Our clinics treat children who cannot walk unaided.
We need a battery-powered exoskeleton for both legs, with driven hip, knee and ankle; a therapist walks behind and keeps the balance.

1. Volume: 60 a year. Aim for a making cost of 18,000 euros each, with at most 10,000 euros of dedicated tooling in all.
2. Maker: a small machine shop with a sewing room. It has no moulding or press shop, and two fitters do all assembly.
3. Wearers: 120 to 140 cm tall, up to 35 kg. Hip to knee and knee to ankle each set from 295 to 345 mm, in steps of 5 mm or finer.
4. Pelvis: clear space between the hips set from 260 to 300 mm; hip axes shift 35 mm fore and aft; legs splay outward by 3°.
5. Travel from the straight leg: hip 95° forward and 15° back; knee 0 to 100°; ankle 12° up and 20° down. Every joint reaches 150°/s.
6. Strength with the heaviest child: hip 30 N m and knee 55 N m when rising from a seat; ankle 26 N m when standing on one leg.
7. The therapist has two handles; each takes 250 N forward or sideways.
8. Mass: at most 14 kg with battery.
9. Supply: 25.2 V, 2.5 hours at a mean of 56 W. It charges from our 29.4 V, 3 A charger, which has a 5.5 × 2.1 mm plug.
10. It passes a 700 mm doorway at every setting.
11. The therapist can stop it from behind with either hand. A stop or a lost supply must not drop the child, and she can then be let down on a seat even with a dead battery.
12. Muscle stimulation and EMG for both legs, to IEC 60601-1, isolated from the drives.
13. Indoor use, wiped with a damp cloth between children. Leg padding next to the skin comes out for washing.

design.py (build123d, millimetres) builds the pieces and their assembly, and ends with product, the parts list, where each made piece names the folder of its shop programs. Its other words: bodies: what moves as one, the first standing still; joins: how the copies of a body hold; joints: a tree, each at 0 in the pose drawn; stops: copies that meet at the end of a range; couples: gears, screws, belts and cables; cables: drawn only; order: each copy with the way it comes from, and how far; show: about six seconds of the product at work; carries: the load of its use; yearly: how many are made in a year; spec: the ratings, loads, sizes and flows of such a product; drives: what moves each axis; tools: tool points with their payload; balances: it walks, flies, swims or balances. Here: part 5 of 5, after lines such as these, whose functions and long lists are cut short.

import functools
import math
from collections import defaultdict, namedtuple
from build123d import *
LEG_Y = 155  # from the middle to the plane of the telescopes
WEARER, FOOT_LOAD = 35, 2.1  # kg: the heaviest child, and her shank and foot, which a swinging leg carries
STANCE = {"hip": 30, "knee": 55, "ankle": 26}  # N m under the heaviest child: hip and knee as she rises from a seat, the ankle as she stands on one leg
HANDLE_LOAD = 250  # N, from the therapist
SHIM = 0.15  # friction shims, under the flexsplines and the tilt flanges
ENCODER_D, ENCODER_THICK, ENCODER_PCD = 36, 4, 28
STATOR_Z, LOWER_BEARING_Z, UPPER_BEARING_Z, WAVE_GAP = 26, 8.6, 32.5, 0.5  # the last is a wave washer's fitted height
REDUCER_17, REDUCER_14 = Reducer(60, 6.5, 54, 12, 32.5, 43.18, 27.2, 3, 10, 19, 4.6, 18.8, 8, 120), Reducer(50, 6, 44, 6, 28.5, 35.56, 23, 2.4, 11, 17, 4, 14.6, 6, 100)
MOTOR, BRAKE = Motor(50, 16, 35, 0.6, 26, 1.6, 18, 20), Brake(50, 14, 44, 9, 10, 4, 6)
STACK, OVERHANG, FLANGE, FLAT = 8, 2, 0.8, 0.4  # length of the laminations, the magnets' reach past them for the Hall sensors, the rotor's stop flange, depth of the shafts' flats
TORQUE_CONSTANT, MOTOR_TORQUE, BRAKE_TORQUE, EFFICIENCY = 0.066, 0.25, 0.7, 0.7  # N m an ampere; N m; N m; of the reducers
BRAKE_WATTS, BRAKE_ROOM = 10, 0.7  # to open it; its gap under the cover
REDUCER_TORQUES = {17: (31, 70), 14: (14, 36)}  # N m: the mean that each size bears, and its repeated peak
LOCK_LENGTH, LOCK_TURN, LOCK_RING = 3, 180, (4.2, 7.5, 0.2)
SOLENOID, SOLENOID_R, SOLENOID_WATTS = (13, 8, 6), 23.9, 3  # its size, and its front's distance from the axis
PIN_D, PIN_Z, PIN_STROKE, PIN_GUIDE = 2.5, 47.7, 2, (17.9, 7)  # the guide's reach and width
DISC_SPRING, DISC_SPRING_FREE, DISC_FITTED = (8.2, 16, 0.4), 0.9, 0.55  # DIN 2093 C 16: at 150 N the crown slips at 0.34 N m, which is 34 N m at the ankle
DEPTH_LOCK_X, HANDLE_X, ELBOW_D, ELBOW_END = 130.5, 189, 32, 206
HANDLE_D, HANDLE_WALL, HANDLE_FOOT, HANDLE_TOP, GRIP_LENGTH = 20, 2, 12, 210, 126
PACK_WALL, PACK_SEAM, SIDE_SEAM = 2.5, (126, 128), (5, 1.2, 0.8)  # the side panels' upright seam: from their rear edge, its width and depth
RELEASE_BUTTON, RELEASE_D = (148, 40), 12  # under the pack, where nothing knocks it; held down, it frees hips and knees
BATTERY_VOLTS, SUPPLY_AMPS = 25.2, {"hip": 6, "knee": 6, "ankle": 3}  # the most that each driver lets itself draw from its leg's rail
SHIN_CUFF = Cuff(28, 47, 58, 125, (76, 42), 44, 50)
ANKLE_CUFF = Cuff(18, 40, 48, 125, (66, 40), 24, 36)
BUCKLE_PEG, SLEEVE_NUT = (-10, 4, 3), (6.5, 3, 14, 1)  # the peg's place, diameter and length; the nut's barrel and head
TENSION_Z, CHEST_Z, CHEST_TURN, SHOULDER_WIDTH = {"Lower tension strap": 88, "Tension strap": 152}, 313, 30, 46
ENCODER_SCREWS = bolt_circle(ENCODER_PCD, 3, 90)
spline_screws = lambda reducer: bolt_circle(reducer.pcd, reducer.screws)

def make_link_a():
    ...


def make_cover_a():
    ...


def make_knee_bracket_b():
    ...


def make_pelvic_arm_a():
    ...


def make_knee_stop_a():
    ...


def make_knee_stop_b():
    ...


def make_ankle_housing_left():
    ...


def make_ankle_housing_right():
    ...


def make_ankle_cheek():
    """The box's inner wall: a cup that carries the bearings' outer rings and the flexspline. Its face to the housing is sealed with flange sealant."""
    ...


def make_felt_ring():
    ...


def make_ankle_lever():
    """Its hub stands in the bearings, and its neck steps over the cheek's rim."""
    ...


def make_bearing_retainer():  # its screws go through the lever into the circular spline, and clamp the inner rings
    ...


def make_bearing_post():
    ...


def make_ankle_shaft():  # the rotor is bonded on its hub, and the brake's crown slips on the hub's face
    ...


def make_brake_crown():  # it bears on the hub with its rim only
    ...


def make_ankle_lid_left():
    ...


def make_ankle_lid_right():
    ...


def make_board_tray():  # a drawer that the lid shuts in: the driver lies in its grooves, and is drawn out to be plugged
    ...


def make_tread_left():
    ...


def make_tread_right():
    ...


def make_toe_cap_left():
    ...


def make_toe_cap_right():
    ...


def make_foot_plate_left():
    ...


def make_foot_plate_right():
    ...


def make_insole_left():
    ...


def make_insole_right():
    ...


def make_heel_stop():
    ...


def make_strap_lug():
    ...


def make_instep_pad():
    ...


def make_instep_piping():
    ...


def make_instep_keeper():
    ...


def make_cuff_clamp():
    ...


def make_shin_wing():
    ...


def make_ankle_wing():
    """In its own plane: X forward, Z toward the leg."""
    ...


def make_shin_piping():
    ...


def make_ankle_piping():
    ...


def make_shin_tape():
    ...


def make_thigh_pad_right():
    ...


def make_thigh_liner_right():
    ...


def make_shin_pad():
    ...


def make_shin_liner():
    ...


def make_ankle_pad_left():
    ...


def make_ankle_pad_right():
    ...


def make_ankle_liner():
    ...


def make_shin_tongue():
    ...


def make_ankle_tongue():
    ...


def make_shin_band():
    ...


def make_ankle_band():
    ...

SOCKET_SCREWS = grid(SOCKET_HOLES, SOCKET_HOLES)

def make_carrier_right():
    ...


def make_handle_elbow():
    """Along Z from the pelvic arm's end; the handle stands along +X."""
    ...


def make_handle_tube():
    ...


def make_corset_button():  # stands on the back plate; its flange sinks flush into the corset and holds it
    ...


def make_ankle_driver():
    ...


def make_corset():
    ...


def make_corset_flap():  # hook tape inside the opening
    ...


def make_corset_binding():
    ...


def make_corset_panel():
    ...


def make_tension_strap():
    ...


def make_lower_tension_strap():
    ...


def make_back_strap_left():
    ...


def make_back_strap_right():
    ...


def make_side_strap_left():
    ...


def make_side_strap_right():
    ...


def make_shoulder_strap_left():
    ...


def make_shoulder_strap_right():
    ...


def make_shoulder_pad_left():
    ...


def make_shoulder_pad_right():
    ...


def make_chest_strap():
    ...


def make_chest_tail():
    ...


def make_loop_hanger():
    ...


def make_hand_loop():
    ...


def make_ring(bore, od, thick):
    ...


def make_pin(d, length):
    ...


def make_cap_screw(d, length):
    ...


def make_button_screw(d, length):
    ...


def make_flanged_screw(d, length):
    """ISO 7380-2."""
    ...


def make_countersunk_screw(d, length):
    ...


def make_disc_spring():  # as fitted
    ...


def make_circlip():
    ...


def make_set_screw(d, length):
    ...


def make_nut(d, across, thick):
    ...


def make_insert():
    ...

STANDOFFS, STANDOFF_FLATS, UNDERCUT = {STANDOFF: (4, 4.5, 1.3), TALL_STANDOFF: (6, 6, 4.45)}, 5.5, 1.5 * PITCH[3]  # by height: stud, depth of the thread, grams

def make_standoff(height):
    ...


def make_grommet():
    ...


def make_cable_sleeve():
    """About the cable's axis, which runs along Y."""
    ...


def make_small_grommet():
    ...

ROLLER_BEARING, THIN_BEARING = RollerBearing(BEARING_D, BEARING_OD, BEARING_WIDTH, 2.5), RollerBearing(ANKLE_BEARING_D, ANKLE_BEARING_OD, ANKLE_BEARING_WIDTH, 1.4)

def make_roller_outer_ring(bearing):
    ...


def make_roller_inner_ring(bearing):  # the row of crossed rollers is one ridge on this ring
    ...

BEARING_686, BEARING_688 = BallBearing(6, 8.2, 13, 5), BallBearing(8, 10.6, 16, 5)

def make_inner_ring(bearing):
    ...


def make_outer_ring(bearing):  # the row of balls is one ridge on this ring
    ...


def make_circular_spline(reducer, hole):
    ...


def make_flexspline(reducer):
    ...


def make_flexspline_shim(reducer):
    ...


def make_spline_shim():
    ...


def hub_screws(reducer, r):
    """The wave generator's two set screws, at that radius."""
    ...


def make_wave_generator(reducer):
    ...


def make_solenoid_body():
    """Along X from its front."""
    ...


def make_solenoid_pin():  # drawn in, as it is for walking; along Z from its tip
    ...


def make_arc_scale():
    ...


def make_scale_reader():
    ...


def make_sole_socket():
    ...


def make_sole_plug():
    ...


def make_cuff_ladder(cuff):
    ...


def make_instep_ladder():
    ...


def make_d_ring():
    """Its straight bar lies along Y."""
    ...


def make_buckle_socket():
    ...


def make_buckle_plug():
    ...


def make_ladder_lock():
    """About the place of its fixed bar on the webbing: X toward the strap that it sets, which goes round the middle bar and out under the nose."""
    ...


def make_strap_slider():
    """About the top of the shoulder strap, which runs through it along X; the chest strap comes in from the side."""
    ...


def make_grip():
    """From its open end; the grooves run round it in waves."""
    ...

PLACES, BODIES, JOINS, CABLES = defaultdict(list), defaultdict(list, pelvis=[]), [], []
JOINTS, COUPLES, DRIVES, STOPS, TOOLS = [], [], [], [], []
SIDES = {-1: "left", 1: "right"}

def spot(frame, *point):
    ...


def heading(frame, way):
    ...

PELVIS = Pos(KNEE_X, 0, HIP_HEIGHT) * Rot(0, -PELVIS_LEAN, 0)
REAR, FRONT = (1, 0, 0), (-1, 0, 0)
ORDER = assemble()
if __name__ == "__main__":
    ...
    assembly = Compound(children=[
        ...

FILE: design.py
        *[at * piece for piece in [make_knee_stop_a()] for at in PLACES["Knee stop A"]],  # Knee stop A
        *[at * piece for piece in [make_link_a()] for at in PLACES["Link A"]],  # Link A
        *[at * piece for piece in [make_cover_a()] for at in PLACES["Cover A"]],  # Cover A
        *[at * piece for piece in [make_grommet()] for at in PLACES["Grommet"]],  # Grommet
        *[at * piece for piece in [make_shin_wing()] for at in PLACES["Shin wing"]],  # Shin wing
        *[at * piece for piece in [make_shin_pad()] for at in PLACES["Shin pad"]],  # Shin pad
        *[at * piece for piece in [make_shin_tongue()] for at in PLACES["Shin tongue"]],  # Shin tongue
        *[at * piece for piece in [make_shin_piping()] for at in PLACES["Shin piping"]],  # Shin piping
        *[at * piece for piece in [make_shin_band()] for at in PLACES["Shin band"]],  # Shin band
        *[at * piece for piece in [make_shin_tape()] for at in PLACES["Shin tape"]],  # Shin tape
        *[at * piece for piece in [make_shin_liner()] for at in PLACES["Shin liner"]],  # Shin liner
        *[at * piece for piece in [make_cuff_ladder(SHIN_CUFF)] for at in PLACES["Shin ladder"]],  # Shin ladder
        *[at * piece for piece in [make_ankle_cheek()] for at in PLACES["Ankle cheek"]],  # Ankle cheek
        *[at * piece for piece in [make_small_grommet()] for at in PLACES["Small grommet"]],  # Small grommet
        *[at * piece for piece in [make_felt_ring()] for at in PLACES["Felt ring"]],  # Felt ring
        *[at * piece for piece in [make_flexspline_shim(REDUCER_14)] for at in PLACES["Flexspline shim 14"]],  # Flexspline shim 14
        *[at * piece for piece in [make_flexspline(REDUCER_14)] for at in PLACES["Flexspline 14"]],  # Flexspline 14

        *[at * piece for piece in [make_bearing_post()] for at in PLACES["Bearing post"]],  # Bearing post
        *[at * piece for piece in [make_outer_ring(BEARING_686)] for at in PLACES["Bearing 686 outer ring"]],  # Bearing 686 outer ring
        *[at * piece for piece in [make_inner_ring(BEARING_686)] for at in PLACES["Bearing 686 inner ring"]],  # Bearing 686 inner ring
        *[at * piece for piece in [make_ankle_lever()] for at in PLACES["Ankle lever"]],  # Ankle lever
        *[at * piece for piece in [make_bearing_retainer()] for at in PLACES["Bearing retainer"]],  # Bearing retainer
        *[at * piece for piece in [make_roller_outer_ring(THIN_BEARING)] for at in PLACES["Thin bearing outer ring"]],  # Thin bearing outer ring
        *[at * piece for piece in [make_roller_inner_ring(THIN_BEARING)] for at in PLACES["Thin bearing inner ring"]],  # Thin bearing inner ring
        *[at * piece for piece in [make_circular_spline(REDUCER_14, 3)] for at in PLACES["Circular spline 14"]],  # Circular spline 14
        *[at * piece for piece in [make_spline_shim()] for at in PLACES["Spline shim"]],  # Spline shim
        *[at * piece for piece in [make_arc_scale()] for at in PLACES["Arc scale"]],  # Arc scale
        *[at * piece for piece in [make_ankle_shaft()] for at in PLACES["Ankle shaft"]],  # Ankle shaft
        *[at * piece for piece in [make_brake_crown()] for at in PLACES["Brake crown"]],  # Brake crown
        *[at * piece for piece in [make_disc_spring()] for at in PLACES["Disc spring"]],  # Disc spring
        *[at * piece for piece in [make_circlip()] for at in PLACES["Circlip"]],  # Circlip
        *[at * piece for piece in [make_wave_generator(REDUCER_14)] for at in PLACES["Wave generator 14"]],  # Wave generator 14
        *[at * piece for piece in [make_ankle_housing_left()] for at in PLACES["Ankle housing left"]],  # Ankle housing left
        *[at * piece for piece in [make_cable_sleeve()] for at in PLACES["Cable sleeve"]],  # Cable sleeve
        *[at * piece for piece in [make_board_tray()] for at in PLACES["Board tray"]],  # Board tray
        *[at * piece for piece in [make_ankle_driver()] for at in PLACES["Ankle driver"]],  # Ankle driver
        *[at * piece for piece in [make_scale_reader()] for at in PLACES["Scale reader"]],  # Scale reader
        *[at * piece for piece in [make_ankle_lid_left()] for at in PLACES["Ankle lid left"]],  # Ankle lid left
        *[at * piece for piece in [make_ring(0, 11, 0.6)] for at in PLACES["Vent patch"]],  # Vent patch
        *[at * piece for piece in [make_set_screw(4, LOCK_LENGTH)] for at in PLACES["Lock screw"]],  # Lock screw
        *[at * piece for piece in [make_ring(*LOCK_RING)] for at in PLACES["Lock ring"]],  # Lock ring
        *[at * piece for piece in [make_solenoid_body()] for at in PLACES["Solenoid body"]],  # Solenoid body
        *[at * piece for piece in [make_solenoid_pin()] for at in PLACES["Solenoid pin"]],  # Solenoid pin
        *[at * piece for piece in [make_foot_plate_left()] for at in PLACES["Foot plate left"]],  # Foot plate left
        *[at * piece for piece in [make_strap_lug()] for at in PLACES["Strap lug"]],  # Strap lug
        *[at * piece for piece in [make_heel_stop()] for at in PLACES["Heel stop"]],  # Heel stop
        *[at * piece for piece in [make_ring(0, 18, 0.3)] for at in PLACES["Sole sensor"]],  # Sole sensor
        *[at * piece for piece in [make_sole_socket()] for at in PLACES["Sole socket"]],  # Sole socket
        *[at * piece for piece in [make_sole_plug()] for at in PLACES["Sole plug"]],  # Sole plug
        *[at * piece for piece in [make_insole_left()] for at in PLACES["Insole left"]],  # Insole left
        *[at * piece for piece in [make_tread_left()] for at in PLACES["Tread left"]],  # Tread left
        *[at * piece for piece in [make_toe_cap_left()] for at in PLACES["Toe cap left"]],  # Toe cap left
        *[at * piece for piece in [make_instep_pad()] for at in PLACES["Instep pad"]],  # Instep pad
        *[at * piece for piece in [make_instep_piping()] for at in PLACES["Instep piping"]],  # Instep piping
        *[at * piece for piece in [make_instep_keeper()] for at in PLACES["Instep keeper"]],  # Instep keeper
        *[at * piece for piece in [make_instep_ladder()] for at in PLACES["Instep ladder"]],  # Instep ladder
        *[at * piece for piece in [make_cuff_clamp()] for at in PLACES["Cuff clamp"]],  # Cuff clamp
        *[at * piece for piece in [make_ankle_wing()] for at in PLACES["Ankle wing"]],  # Ankle wing
        *[at * piece for piece in [make_ankle_pad_left()] for at in PLACES["Ankle pad left"]],  # Ankle pad left
        *[at * piece for piece in [make_ankle_tongue()] for at in PLACES["Ankle tongue"]],  # Ankle tongue
        *[at * piece for piece in [make_ankle_piping()] for at in PLACES["Ankle piping"]],  # Ankle piping
        *[at * piece for piece in [make_ankle_band()] for at in PLACES["Ankle band"]],  # Ankle band
        *[at * piece for piece in [make_ankle_liner()] for at in PLACES["Ankle liner"]],  # Ankle liner
        *[at * piece for piece in [make_cuff_ladder(ANKLE_CUFF)] for at in PLACES["Ankle ladder"]],  # Ankle ladder
        *[at * piece for piece in [make_handle_elbow()] for at in PLACES["Handle elbow"]],  # Handle elbow
        *[at * piece for piece in [make_handle_tube()] for at in PLACES["Handle tube"]],  # Handle tube
        *[at * piece for piece in [make_grip()] for at in PLACES["Grip"]],  # Grip
        *[at * piece for piece in [make_carrier_right()] for at in PLACES["Carrier right"]],  # Carrier right
        *[at * piece for piece in [make_pelvic_arm_a()] for at in PLACES["Pelvic arm A"]],  # Pelvic arm A
        *[at * piece for piece in [make_thigh_pad_right()] for at in PLACES["Thigh pad right"]],  # Thigh pad right
        *[at * piece for piece in [make_thigh_liner_right()] for at in PLACES["Thigh liner right"]],  # Thigh liner right
        *[at * piece for piece in [make_knee_bracket_b()] for at in PLACES["Knee bracket B"]],  # Knee bracket B
        *[at * piece for piece in [make_knee_stop_b()] for at in PLACES["Knee stop B"]],  # Knee stop B
        *[at * piece for piece in [make_ankle_housing_right()] for at in PLACES["Ankle housing right"]],  # Ankle housing right
        *[at * piece for piece in [make_ankle_lid_right()] for at in PLACES["Ankle lid right"]],  # Ankle lid right
        *[at * piece for piece in [make_foot_plate_right()] for at in PLACES["Foot plate right"]],  # Foot plate right
        *[at * piece for piece in [make_insole_right()] for at in PLACES["Insole right"]],  # Insole right
        *[at * piece for piece in [make_tread_right()] for at in PLACES["Tread right"]],  # Tread right
        *[at * piece for piece in [make_toe_cap_right()] for at in PLACES["Toe cap right"]],  # Toe cap right
        *[at * piece for piece in [make_ankle_pad_right()] for at in PLACES["Ankle pad right"]],  # Ankle pad right
        *[at * piece for piece in [make_corset()] for at in PLACES["Corset"]],  # Corset
        *[at * piece for piece in [make_corset_flap()] for at in PLACES["Corset flap"]],  # Corset flap
        *[at * piece for piece in [make_corset_binding()] for at in PLACES["Corset binding"]],  # Corset binding
        *[at * piece for piece in [make_corset_panel()] for at in PLACES["Corset panel"]],  # Corset panel
        *[at * piece for piece in [make_d_ring()] for at in PLACES["D-ring"]],  # D-ring
        *[at * piece for piece in [make_lower_tension_strap()] for at in PLACES["Lower tension strap"]],  # Lower tension strap
        *[at * piece for piece in [make_tension_strap()] for at in PLACES["Tension strap"]],  # Tension strap
        *[at * piece for piece in [make_corset_button()] for at in PLACES["Corset button"]],  # Corset button
        *[at * piece for piece in [make_shoulder_strap_left()] for at in PLACES["Shoulder strap left"]],  # Shoulder strap left
        *[at * piece for piece in [make_shoulder_pad_left()] for at in PLACES["Shoulder pad left"]],  # Shoulder pad left
        *[at * piece for piece in [make_buckle_socket()] for at in PLACES["Buckle socket"]],  # Buckle socket
        *[at * piece for piece in [make_buckle_plug()] for at in PLACES["Buckle plug"]],  # Buckle plug
        *[at * piece for piece in [make_loop_hanger()] for at in PLACES["Loop hanger"]],  # Loop hanger
        *[at * piece for piece in [make_hand_loop()] for at in PLACES["Hand loop"]],  # Hand loop
        *[at * piece for piece in [make_shoulder_strap_right()] for at in PLACES["Shoulder strap right"]],  # Shoulder strap right
        *[at * piece for piece in [make_shoulder_pad_right()] for at in PLACES["Shoulder pad right"]],  # Shoulder pad right
        *[at * piece for piece in [make_chest_strap()] for at in PLACES["Chest strap"]],  # Chest strap
        *[at * piece for piece in [make_chest_tail()] for at in PLACES["Chest tail"]],  # Chest tail
        *[at * piece for piece in [make_back_strap_left()] for at in PLACES["Back strap left"]],  # Back strap left
        *[at * piece for piece in [make_back_strap_right()] for at in PLACES["Back strap right"]],  # Back strap right
        *[at * piece for piece in [make_side_strap_left()] for at in PLACES["Side strap left"]],  # Side strap left
        *[at * piece for piece in [make_side_strap_right()] for at in PLACES["Side strap right"]],  # Side strap right
        *[at * piece for piece in [make_ladder_lock()] for at in PLACES["Ladder lock"]],  # Ladder lock
        *[at * piece for piece in [make_strap_slider()] for at in PLACES["Strap slider"]],  # Strap slider
        *[at * piece for piece in [make_standoff(6)] for at in PLACES["Standoff M3x6"]],  # Standoff M3x6
        *[at * piece for piece in [make_standoff(20)] for at in PLACES["Standoff M3x20"]],  # Standoff M3x20
        *[at * piece for piece in [make_insert()] for at in PLACES["Insert M3"]],  # Insert M3
        *[at * piece for piece in [make_nut(16, 19, 2.5)] for at in PLACES["Socket nut"]],  # Socket nut
        *[at * piece for piece in [make_nut(8, 13, 4)] for at in PLACES["Nut M8x1"]],  # Nut M8x1
        *[at * piece for piece in [make_nut(RELEASE_D, 14, 2.5)] for at in PLACES["Release button nut"]],  # Release button nut
        *[at * piece for piece in [make_nut(16, 18, 4)] for at in PLACES["Stop button nut"]],  # Stop button nut
        *[at * piece for piece in [make_ring(6.4, 12, 1.6)] for at in PLACES["Washer M6"]],  # Washer M6
        *[at * piece for piece in [make_ring(13, 15.8, WAVE_GAP)] for at in PLACES["Wave washer"]],  # Wave washer
        *[at * piece for piece in [make_ring(10.4, 12.8, WAVE_GAP)] for at in PLACES["Small wave washer"]],  # Small wave washer
        *[at * piece for piece in [make_ring(8.1, 10.4, 1.4)] for at in PLACES["Spacer 8"]],  # Spacer 8
        *[at * piece for piece in [make_nut(16, 19, 2.8)] for at in PLACES["Gland nut"]],  # Gland nut
        *[at * piece for piece in [make_ring(5.3, 10, 1)] for at in PLACES["Washer M5"]],  # Washer M5
        *[at * piece for piece in [make_pin(4, 20)] for at in PLACES["Dowel pin 4x20"]],  # Dowel pin 4x20
        *[at * piece for piece in [make_ring(6.1, 8, 1.5)] for at in PLACES["Spacer 6"]],  # Spacer 6
        *[at * piece for piece in [make_pin(3, 8)] for at in PLACES["Dowel pin 3x8"]],  # Dowel pin 3x8
        *[at * piece for piece in [make_pin(4, 10)] for at in PLACES["Dowel pin 4x10"]],  # Dowel pin 4x10
        *[at * piece for piece in [make_ring(5.3, 25, 1.5)] for at in PLACES["Penny washer M5"]],  # Penny washer M5
        *[at * piece for piece in [make_button_screw(3, 5)] for at in PLACES["Button screw M3x5"]],  # Button screw M3x5
        *[at * piece for piece in [make_button_screw(3, 6)] for at in PLACES["Button screw M3x6"]],  # Button screw M3x6
        *[at * piece for piece in [make_button_screw(3, 8)] for at in PLACES["Button screw M3x8"]],  # Button screw M3x8
        *[at * piece for piece in [make_button_screw(4, 8)] for at in PLACES["Button screw M4x8"]],  # Button screw M4x8
        *[at * piece for piece in [make_button_screw(4, 10)] for at in PLACES["Button screw M4x10"]],  # Button screw M4x10
        *[at * piece for piece in [make_button_screw(4, 12)] for at in PLACES["Button screw M4x12"]],  # Button screw M4x12
        *[at * piece for piece in [make_button_screw(4, 16)] for at in PLACES["Button screw M4x16"]],  # Button screw M4x16
        *[at * piece for piece in [make_button_screw(5, 10)] for at in PLACES["Button screw M5x10"]],  # Button screw M5x10
        *[at * piece for piece in [make_button_screw(5, 20)] for at in PLACES["Button screw M5x20"]],  # Button screw M5x20
        *[at * piece for piece in [make_button_screw(5, 8)] for at in PLACES["Button screw M5x8"]],  # Button screw M5x8
        *[at * piece for piece in [make_button_screw(8, 50)] for at in PLACES["Button screw M8x50"]],  # Button screw M8x50
        *[at * piece for piece in [make_cap_screw(3, 10)] for at in PLACES["Cap screw M3x10"]],  # Cap screw M3x10
        *[at * piece for piece in [make_cap_screw(3, 12)] for at in PLACES["Cap screw M3x12"]],  # Cap screw M3x12
        *[at * piece for piece in [make_cap_screw(3, 16)] for at in PLACES["Cap screw M3x16"]],  # Cap screw M3x16
        *[at * piece for piece in [make_cap_screw(2.5, 12)] for at in PLACES["Cap screw M2.5x12"]],  # Cap screw M2.5x12
        *[at * piece for piece in [make_cap_screw(3, 40)] for at in PLACES["Cap screw M3x40"]],  # Cap screw M3x40
        *[at * piece for piece in [make_cap_screw(3, 6)] for at in PLACES["Cap screw M3x6"]],  # Cap screw M3x6
        *[at * piece for piece in [make_cap_screw(4, 12)] for at in PLACES["Cap screw M4x12"]],  # Cap screw M4x12
        *[at * piece for piece in [make_cap_screw(5, 16)] for at in PLACES["Cap screw M5x16"]],  # Cap screw M5x16
        *[at * piece for piece in [make_cap_screw(5, 35)] for at in PLACES["Cap screw M5x35"]],  # Cap screw M5x35
        *[at * piece for piece in [make_cap_screw(6, 20)] for at in PLACES["Cap screw M6x20"]],  # Cap screw M6x20
        *[at * piece for piece in [make_cap_screw(6, 35)] for at in PLACES["Cap screw M6x35"]],  # Cap screw M6x35
        *[at * piece for piece in [make_countersunk_screw(2.5, 8)] for at in PLACES["Countersunk screw M2.5x8"]],  # Countersunk screw M2.5x8
        *[at * piece for piece in [make_countersunk_screw(3, 10)] for at in PLACES["Countersunk screw M3x10"]],  # Countersunk screw M3x10
        *[at * piece for piece in [make_countersunk_screw(3, 12)] for at in PLACES["Countersunk screw M3x12"]],  # Countersunk screw M3x12
        *[at * piece for piece in [make_countersunk_screw(3, 25)] for at in PLACES["Countersunk screw M3x25"]],  # Countersunk screw M3x25
        *[at * piece for piece in [make_countersunk_screw(3, 8)] for at in PLACES["Countersunk screw M3x8"]],  # Countersunk screw M3x8
        *[at * piece for piece in [make_countersunk_screw(4, 10)] for at in PLACES["Countersunk screw M4x10"]],  # Countersunk screw M4x10
        *[at * piece for piece in [make_countersunk_screw(4, 12)] for at in PLACES["Countersunk screw M4x12"]],  # Countersunk screw M4x12
        *[at * piece for piece in [make_countersunk_screw(4, 25)] for at in PLACES["Countersunk screw M4x25"]],  # Countersunk screw M4x25
        *[at * piece for piece in [make_flanged_screw(4, 6)] for at in PLACES["Flanged screw M4x6"]],  # Flanged screw M4x6
        *[at * piece for piece in [make_set_screw(3, 4)] for at in PLACES["Set screw M3x4"]],  # Set screw M3x4
        *[at * piece for piece in [make_set_screw(3, 5)] for at in PLACES["Set screw M3x5"]],  # Set screw M3x5
        *[at * piece for piece in [make_set_screw(4, 6)] for at in PLACES["Set screw M4x6"]],  # Set screw M4x6
        *[at * piece for piece in [make_set_screw(6, 10)] for at in PLACES["Set screw M6x10"]],  # Set screw M6x10
    ])


# ================================================================ Product

AL_7075, AL_6061, TITANIUM, ALLOY_STEEL = "aluminium 7075-T6", "aluminium 6061-T6", "titanium grade 2", "alloy steel 42CrMo4"
PLUM, MAUVE, SLATE, GRAPHITE = (f"{dye} anodised" for dye in ("#2b2431", "#4d3443", "#2c3644", "#202228"))
GLOSS, CLOTH = "#0e0e10 paint", "#19191b fabric"
both = lambda *names: [f"{name} {word}" for name in names for word in SIDES.values()]
hands = lambda *names: [f"{name} {letter}" for name in names for letter in "AB"]
sizes = lambda *names: [f"{size} {name}" for name in names for size in ("Thigh", "Shin", "Ankle")]
thread = lambda male, d, pitch, start, end: {"male": male, "d": d, "pitch": pitch, "from": list(start), "to": list(end)}
axial = lambda male, d, pitch, z0, z1: thread(male, d, pitch, (0, 0, z0), (0, 0, z1))

MADE = [
    (AL_7075, PLUM, [*hands("Link", "Pelvic arm"), "Ankle lever"]),
    (AL_7075, MAUVE, hands("Knee bracket")),
    (AL_7075, "aluminium", ["Gear housing", "Output hub", "Joint post", "Bearing post", "Telescope bar"]),
    (AL_7075, GRAPHITE, ["Tilt sleeve", "Width bar", "Ankle cheek", *both("Foot plate")]),
    (AL_6061, "aluminium", ["Motor cup", "Motor cap", "Strap lug"]),
    (AL_6061, SLATE, ["Encoder cheek", "Side plate"]),
    (AL_6061, PLUM, ["Cuff block", "Cuff clamp", *sizes("wing"), "Buffer arm"]),
    (AL_6061, GRAPHITE, [*both("Carrier", "Ankle housing", "Ankle lid"), "Pelvic beam", "Back plate", "Collar", "Handle elbow", "Handle tube", "Corset button"]),
    (TITANIUM, "titanium", ["Hip stop", *hands("Knee stop")]),
    (ALLOY_STEEL, "blackened steel", ["Rotor shaft", "Ankle shaft", "Brake crown", "Bearing retainer"]),
    ("PA12", GLOSS, [*hands("Cover"), "Pack upper", "Pack lower"]),
    ("PA12", "black plastic", ["Heel stop", "Board tray", "Battery cage"]),
    (AL_6061, GRAPHITE, ["Gland plate"]),
    ("rubber", "black rubber", [*both("Tread", "Toe cap"), "Pack seal"]),
    ("foam", "#232325 foam", [*both("Insole", "Thigh liner"), "Shin liner", "Ankle liner", "Back pad", "Battery pad"]),
    ("felt", "grey felt", ["Felt ring"]),
    ("fabric", CLOTH, [*both("Thigh pad", "Ankle pad", "Shoulder pad", "Shoulder strap", "Back strap", "Side strap"), "Shin pad", "Instep pad", "Instep keeper", *sizes("tongue", "band", "piping"), "Instep piping", "Thigh underlap", "Thigh tape", "Shin tape",
                       "Corset", "Corset flap", "Corset binding", "Corset panel", *TENSION_Z, "Chest strap", "Chest tail", "Loop hanger", "Hand loop"]),
    ("FR4", "green", ["Joint driver", "Ankle driver", "Power board", "Main board", "Stimulator board", "EMG board"]),
]
PIECES = {name: {"folder": name.lower().replace(" ", "_"), "material": material, "finish": finish} for material, finish, names in MADE for name in names}


def buy(bought, *parts, **more):
    """A unit as sold, with its parts as (name, material, finish, grams)."""
    for name, material, finish, grams in parts:
        PIECES[name] = {"bought": bought, "material": material, "finish": finish, "grams": grams, **more}


for kind, standard in (("Cap", "ISO4762"), ("Button", "ISO7380"), ("Countersunk", "ISO10642"), ("Set", "ISO4026")):
    PIECES.update({name: {"bought": f"{standard} {name.split()[-1]}", "finish": "blackened steel" if kind in ("Cap", "Set") else "stainless steel"} for name in PLACES if name.startswith(f"{kind} screw")})
PIECES.update({name: {"bought": standard} for name, standard in {
    "Dowel pin 4x20": "ISO2338 4x20", "Dowel pin 4x10": "ISO2338 4x10", "Dowel pin 3x8": "ISO2338 3x8", "Washer M5": "ISO7089 M5", "Washer M6": "ISO7089 M6", "Nut M8x1": "ISO4035 M8x1", "Insert M3": "INSERT M3x6",
    "O-ring": "ORING 60x1", "Magnet": "MAGNET 6x3", "Charge socket": "JACK 5.5x2.1", **{f"Bearing {size} {ring} ring": f"BEARING {size}" for size in (686, 688) for ring in ("inner", "outer")}}.items()})
PIECES["Cable gland"] = {"bought": "GLAND M16", "finish": "black plastic"}
for name in ("Cap screw M3x10", "Countersunk screw M3x12", "Countersunk screw M3x25"):  # zinc flake
    PIECES[name]["finish"] = "zinc steel"

for size, reducer, grams in ((17, REDUCER_17, (75, 30, 45)), (14, REDUCER_14, (45, 18, 27))):
    buy(f"strain wave reducer, high-torque cup component set {size}, {reducer.ratio} to 1, {REDUCER_TORQUES[size][1]} N m repeated peak",
        *[(f"{part} {size}", "alloy steel", "steel", mass) for part, mass in zip(("Circular spline", "Flexspline", "Wave generator"), grams)])
    PIECES[f"Wave generator {size}"]["threads"] = [thread(False, 3, 0.5, spot(at, 0, 0, 0), spot(at, 0, 0, (reducer.shaft - reducer.hub) / 2)) for at in hub_screws(reducer, reducer.hub / 2)]
PIECES["Circular spline 14"]["threads"] = [thread(False, 3, 0.5, (x, y, 0), (x, y, REDUCER_14.width)) for x, y in spline_screws(REDUCER_14)]
buy(f"frameless torque motor {MOTOR.od} x {STACK}, bore {MOTOR.bore}, {MOTOR_TORQUE} N m, 0.9 N m peak, Hall sensors, 24 V, wound to order for {TORQUE_CONSTANT} N m an ampere",
    ("Stator 50", "laminated silicon steel", "steel", 39.6), ("Windings 50", "copper, potted", "copper", 43), ("Rotor 50", "steel ring with neodymium magnets", "nickel", 27.5), ("Hall board 50", "glass-epoxy board", "green", 1.5))
buy(f"spring-applied holding brake {BRAKE.od} x {BRAKE.height}, {BRAKE_TORQUE} N m, released by 24 V {BRAKE_WATTS} W and held open by 1.3 W", ("Brake body", "steel and copper", "zinc steel", 128), ("Brake hub", "steel", "steel", 2))
buy(f"miniature pull solenoid {SOLENOID[0]} x {SOLENOID[1]} x {SOLENOID[2]}, hardened pin {PIN_D}, stroke {PIN_STROKE}, spring return, drawn in by 24 V {SOLENOID_WATTS} W and held by 0.3 W",
    ("Solenoid body", "steel and copper", "zinc steel", 3), ("Solenoid pin", "hardened steel", "steel", 0.8))
buy(f"disc spring DIN 2093 C, 16 x 8.2 x 0.4, free height {DISC_SPRING_FREE}, 154 N", ("Disc spring", "spring steel", "blackened steel", 0.47), flexible=True)
buy("shaft circlip DIN 471 8 x 0.8, groove 7.6 x 0.9", ("Circlip", "spring steel", "blackened steel", 0.24), flexible=True)
buy("crossed roller bearing 50 x 66 x 8, slim, 7.2 kN", ("Roller bearing outer ring", "bearing steel", "ground steel", 37), ("Roller bearing inner ring", "bearing steel", "ground steel", 48))
buy("crossed roller bearing 50 x 61 x 5, extra slim, 3.2 kN", ("Thin bearing outer ring", "bearing steel", "ground steel", 14), ("Thin bearing inner ring", "bearing steel", "ground steel", 18))
for name, size, grams in (("Flexspline shim 17", "10.2 x 27.2", 0.5), ("Flexspline shim 14", "11.2 x 23", 0.3), ("Spline shim", "38.2 x 49.8", 0.9), ("Tilt shim", "34.2 x 46", 0.8)):
    buy(f"diamond-coated friction shim {size} x {SHIM}, six holes, friction 0.6", (name, "spring steel", "nickel", grams))
buy("flanged button head screw ISO 7380-2 M4 x 6", ("Flanged screw M4x6", "stainless steel", "stainless steel", 1.3), threads=[axial(True, 4, 0.7, 0, -6)])
buy("hexagon socket set screw M4 x 6, flat point, with a nylon locking patch", ("Set screw M4x6", "steel", "stainless steel", 0.4), threads=[axial(True, 4, 0.7, 0, -6)])
buy(f"hexagon socket set screw M4 x {LOCK_LENGTH}, flat point, with a nylon locking patch", ("Lock screw", "stainless steel", "stainless steel", 0.2), threads=[axial(True, 4, 0.7, 0, -LOCK_LENGTH)])
buy("shim washer 4.2 x 7.5 x 0.2, stainless", ("Lock ring", "stainless steel", "stainless steel", 0.05))
buy("rotary shaft seal 55 x 63 x 5, type G, nbr", ("Lip seal", "rubber NBR", "black rubber", 5))
buy("wave spring washer 13 x 15.8 for a bearing of 16, free height 1.2", ("Wave washer", "spring steel", "steel", 0.1), flexible=True)
buy("wave spring washer 10.4 x 12.8 for a bearing of 13, free height 1.2", ("Small wave washer", "spring steel", "steel", 0.1), flexible=True)
buy("shim spacer 8 x 10.4 x 1.4", ("Spacer 8", "steel", "steel", 0.4))
buy("shim spacer 6 x 8 x 1.5", ("Spacer 6", "steel", "steel", 0.3))
buy("large or penny washer M5, 25 x 1.5, zinc steel", ("Penny washer M5", "steel", "blackened steel", 5.5))
buy("absolute magnetic encoder module 36 x 4, on axis, 14 bit, SPI, 3.3 V", ("Angle encoder", "glass-epoxy board on an aluminium ring", "black plastic", 8),
    threads=[thread(False, 2.5, 0.45, (x, y, 0), (x, y, ENCODER_THICK)) for x, y in ENCODER_SCREWS])
buy("absolute magnetic arc scale 28 x 8, self-adhesive", ("Arc scale", "bonded ferrite", "brown", 1))
buy("absolute magnetic encoder read head 14 x 10, potted, IP67, SPI, 3.3 V", ("Scale reader", "potted board", "black plastic", 1.5))
buy("force sensing resistor 18 mm, film, 500 N", ("Sole sensor", "PET", "black plastic", 0.3))
buy("flat wire-to-wire connector, 4 contacts, keyed, mated from above, 3 high", ("Sole socket", "pa6", "white plastic", 0.2), ("Sole plug", "pa6", "white plastic", 0.1))
buy("adhesive vent membrane 11 mm, IP67", ("Vent patch", "PET", "dark grey plastic", 0.1))
for height, (stud, depth, grams) in STANDOFFS.items():
    buy(f"male-female hexagon standoff M3 x {height} + {stud}, {STANDOFF_FLATS} across flats, brass", (f"Standoff M3x{height}", "brass", "brass", grams),
        threads=[axial(True, 3, 0.5, -UNDERCUT, -stud), axial(False, 3, 0.5, height, height - depth)])
buy("gland locknut M16 x 1.5, 19 across flats, brass", ("Gland nut", "brass", "nickel", 2.6), threads=[axial(False, 16, 1.5, 0, 2.8)])
buy("strain relief grommet for a 16 mm hole and a 3 mm panel, moulded on the 4.5 mm cable", ("Grommet", "rubber", "black rubber", 2), flexible=True)
buy("wedge strain relief sleeve for a 6.5 mm slot, moulded on the 4.5 mm cable", ("Cable sleeve", "rubber", "black rubber", 0.6), flexible=True)
buy("slit rubber membrane grommet for a 9 mm hole, 3 mm panel", ("Small grommet", "rubber", "black rubber", 0.4), flexible=True)
buy("circular connector M16, 4 contacts of 10 A and 4 of 3 A, keyed flange socket", ("Panel socket", "aluminium", "black anodised", 14),
    threads=[axial(True, 16, 1, 0, 9), *[thread(False, 3, 0.5, (x, y, -PACK_WALL), (x, y, -PACK_WALL - 3)) for x, y in SOCKET_SCREWS]])
# The electrodes' plug must never fit a leg socket, which carries the battery's voltage.
buy("touch-proof medical connector M16, 9 contacts, push-pull panel socket with its own key", ("Electrode socket", "pa6", "grey plastic", 4), threads=[axial(True, 16, 1, 0, 9)])
buy("connector nut M16 x 1, 19 across flats", ("Socket nut", "brass", "blackened steel", 2), threads=[axial(False, 16, 1, 0, 2.5)])
buy("circular connector M16, 4 contacts of 10 A and 4 of 3 A, keyed cable plug", ("Leg plug", "pa6", "black plastic", 22), threads=[axial(False, 16, 1, 3, 9)])
buy("panel push button 8 mm, momentary, 24 V 1 A", ("Power button", "stainless steel", "stainless steel", 4), threads=[axial(True, 8, 1, 0, -9)])
buy("panel push button 12 mm, momentary, guarded, 24 V 3 A", ("Release button", "pa6", "yellow plastic", 4), ("Release button nut", "brass", "nickel", 1.2))
PIECES["Release button"]["threads"], PIECES["Release button nut"]["threads"] = [axial(True, RELEASE_D, 0.75, 0, -9)], [axial(False, RELEASE_D, 0.75, 0, 2.5)]
buy("panel indicator 32 x 10, four LEDs, white, green, blue and yellow, with lead and adhesive seal", ("Status lamps", "polycarbonate", "white plastic", 3))
buy("supercapacitor module 0.8 F 32 V, twelve cells, with balancing and fuse", ("Reserve", "cells in a shrink sleeve", "blue plastic", 45))
buy("emergency stop mushroom button M16, latching, two NC contacts, 24 V 3 A", ("Stop button body", "pa6", "black plastic", 5), ("Stop button head", "pa6", "red plastic", 6),
    ("Stop button nut", "pa6", "grey plastic", 1.5), ("Stop button contacts", "pa6", "grey plastic", 5))
PIECES["Stop button body"]["threads"], PIECES["Stop button nut"]["threads"] = [axial(True, 16, 1, -9.5, -0.5)], [axial(False, 16, 1, 0, 4)]
buy("lithium-ion battery pack 7S2P 18650, 25.2 V 6 Ah 30 A, with protection board, fuse and thermistor", ("Battery", "cells in a shrink sleeve", "blue plastic", 720))
buy("ratchet buckle for 18 mm ladder straps, with a steel M5 stud and a peg", ("Ratchet buckle", "pa6", "black plastic", 20), threads=[axial(True, 5, 0.8, 0, 0.2 - sum(SLEEVE_NUT[1::2]))])
buy("sleeve nut M5 x 3, flat head 14 x 1, for ratchet buckles", ("Sleeve nut M5", "stainless steel", "stainless steel", 1.4), threads=[axial(False, 5, 0.8, 0, sum(SLEEVE_NUT[1::2]))])
buy("round rubber buffer 22 x 12 with an M4 tapped hole", ("Buffer", "rubber", "black rubber", 7), threads=[axial(False, 4, 0.7, 0, 6)])
for name in (*sizes("ladder"), "Instep ladder"):
    buy(f"ladder strap 18 x 2, cut for the {name.split()[0].lower()}", (name, "TPU", "black rubber", 9 if name == "Thigh ladder" else 7))
buy("side-release buckle 25 mm, acetal, black", ("Buckle socket", "pom", "black plastic", 3.2), ("Buckle plug", "pom", "black plastic", 2.8))
buy("ladder lock buckle 25 mm, acetal, black", ("Ladder lock", "pom", "black plastic", 3.5))
buy("sternum strap slider 25 mm, acetal, black", ("Strap slider", "pom", "black plastic", 3))
buy("welded D-ring 25 mm, nickel plated", ("D-ring", "steel", "nickel", 7))
buy("handle grip 20 x 126, rubber", ("Grip", "rubber", "black rubber", 52))

GAIT = [(22, 2, -9), (12, 10, -1), (0, 0, 0), (-12, -4, 3), (-16, 22, -6), (10, 52, -2), (28, 52, -2), (30, 20, -6)]


def stride(phase):
    return {"move": {f"{word} {name}": angle for word, lag in (("left", 0), ("right", len(GAIT) // 2)) for name, angle in zip(("hip", "knee", "ankle"), GAIT[(phase + lag) % len(GAIT)])}, "seconds": 0.4, "steady": True}


# Supply rails
#   CELLS    25.2 V, 30 A   the battery, by an XT60 plug; charged at 29.4 V, 3 A through the charge socket, a fuse and a diode
#   VBAT     25.2 V, 3 A   CELLS through a fuse of its own: the logic's converter, the stop button, the relays' coils and BRAKES
#   VLEG     25.2 V, 15 A a leg   CELLS through a 15 A fuse, a soft-start transistor and a 16 A relay for each leg, on doubled 10 A contacts and cores of 1 mm2.
#            The drivers hold their draw to 6, 6 and 3 A, pass the rail on through a 10 A fuse, and make their own 12 V and 3.3 V
#   BRAKES   25.2 V, 1 A a leg   VBAT through the stop button's first contact, a transistor that its second contact shuts, and a diode for each leg, on a core of its own.
#            Only the six brakes hang on it, so nothing that a motor gives back can hold one open
#   FREE     25.2 V, 2 A   CELLS or the charger through a 3 A fuse, or a reserve of 0.8 F for 12 s, while the release button is held. It feeds BRAKES and opens
#            the brakes of hips and knees without any processor, so that the child can be let down on a seat; the ankles stay held
#   THERAPY  25.2 V, 0.5 A   the right VLEG through a fuse, so the stimulator is dead when the robot is off, stopped or on its charger
#   +5V      1 A   step-down converter on the power board, for the main board and the EMG board; it stays up for a second through a reset
#   isolated 12 V and 5 V, 2 W each   medical converters on the stimulator and EMG boards, with 8 mm of creepage, for all that touches the wearer; the stimulator boosts its own to 82 V
# Loads and inputs
#   hip and knee motors (7 and 12.6 A peak), their Hall sensors, brakes (0.4 A) and angle encoders: the joint driver under the same cover, by the red, grey, orange and blue leads
#   ankle motor (7.5 A peak), its Hall sensors, brake solenoid (0.13 A), scale reader and two sole sensors: the ankle driver, by the red, grey, orange, blue and brown leads
#   each leg: VLEG, ground, BRAKES, FREE and the CAN pair run from the power board to the leg socket, and by the three black loops from driver to driver; FREE ends at the knee
#   stop button: four yellow leads to the power board; one contact drops the relays and the other shuts the transistors, and the main board tries each alone before it arms
#   power button: blue leads; release button and reserve: orange leads; electrodes and EMG: white leads to the socket under the backpack
#   lamps on the pack's roof: green lead to the main board; white is on, green armed, blue charging, and yellow shows that the electrodes are live
#   A brake is open only while BRAKES is up and its driver asks for it. Closed, hips and knees hold 84 N m each, 1.5 times the knee's load from the child alone, and each ankle 34 N m,
#   past which its crown slips and spares the reducer. There are no fans.
product = {
    "name": "Paediatric lower-limb exoskeleton",
    "yearly": 60,
    "pieces": PIECES,
    "bodies": dict(BODIES),
    "joins": JOINS,
    "joints": JOINTS,
    "stops": STOPS,
    "couples": COUPLES,
    "drives": DRIVES,
    "tools": TOOLS,
    "balances": True,  # it walks; the child and her therapist keep it upright, for it has no control of its balance
    "cables": CABLES,
    "order": ORDER,
    "carries": [{"on": [tool["on"] for tool in TOOLS], "newtons": round(WEARER * 9.81)}],
    "show": [stride(phase) for phase in range(3, 3 + 2 * len(GAIT))],
    "spec": {"grams": 14000, "volts": BATTERY_VOLTS, "watts": 56, "run_hours": 2.5,
             "loads": [{"on": "Handle tube-1", "newtons": HANDLE_LOAD, "way": heading(PELVIS, way), "at": spot(PELVIS, HANDLE_X, -LEG_Y, HANDLE_TOP - GRIP_LENGTH / 2)} for way in (FRONT, (0, 1, 0))]
             + [{"joint": f"left {name}", "newton_metres": torque} for name, torque in STANCE.items()]},
}
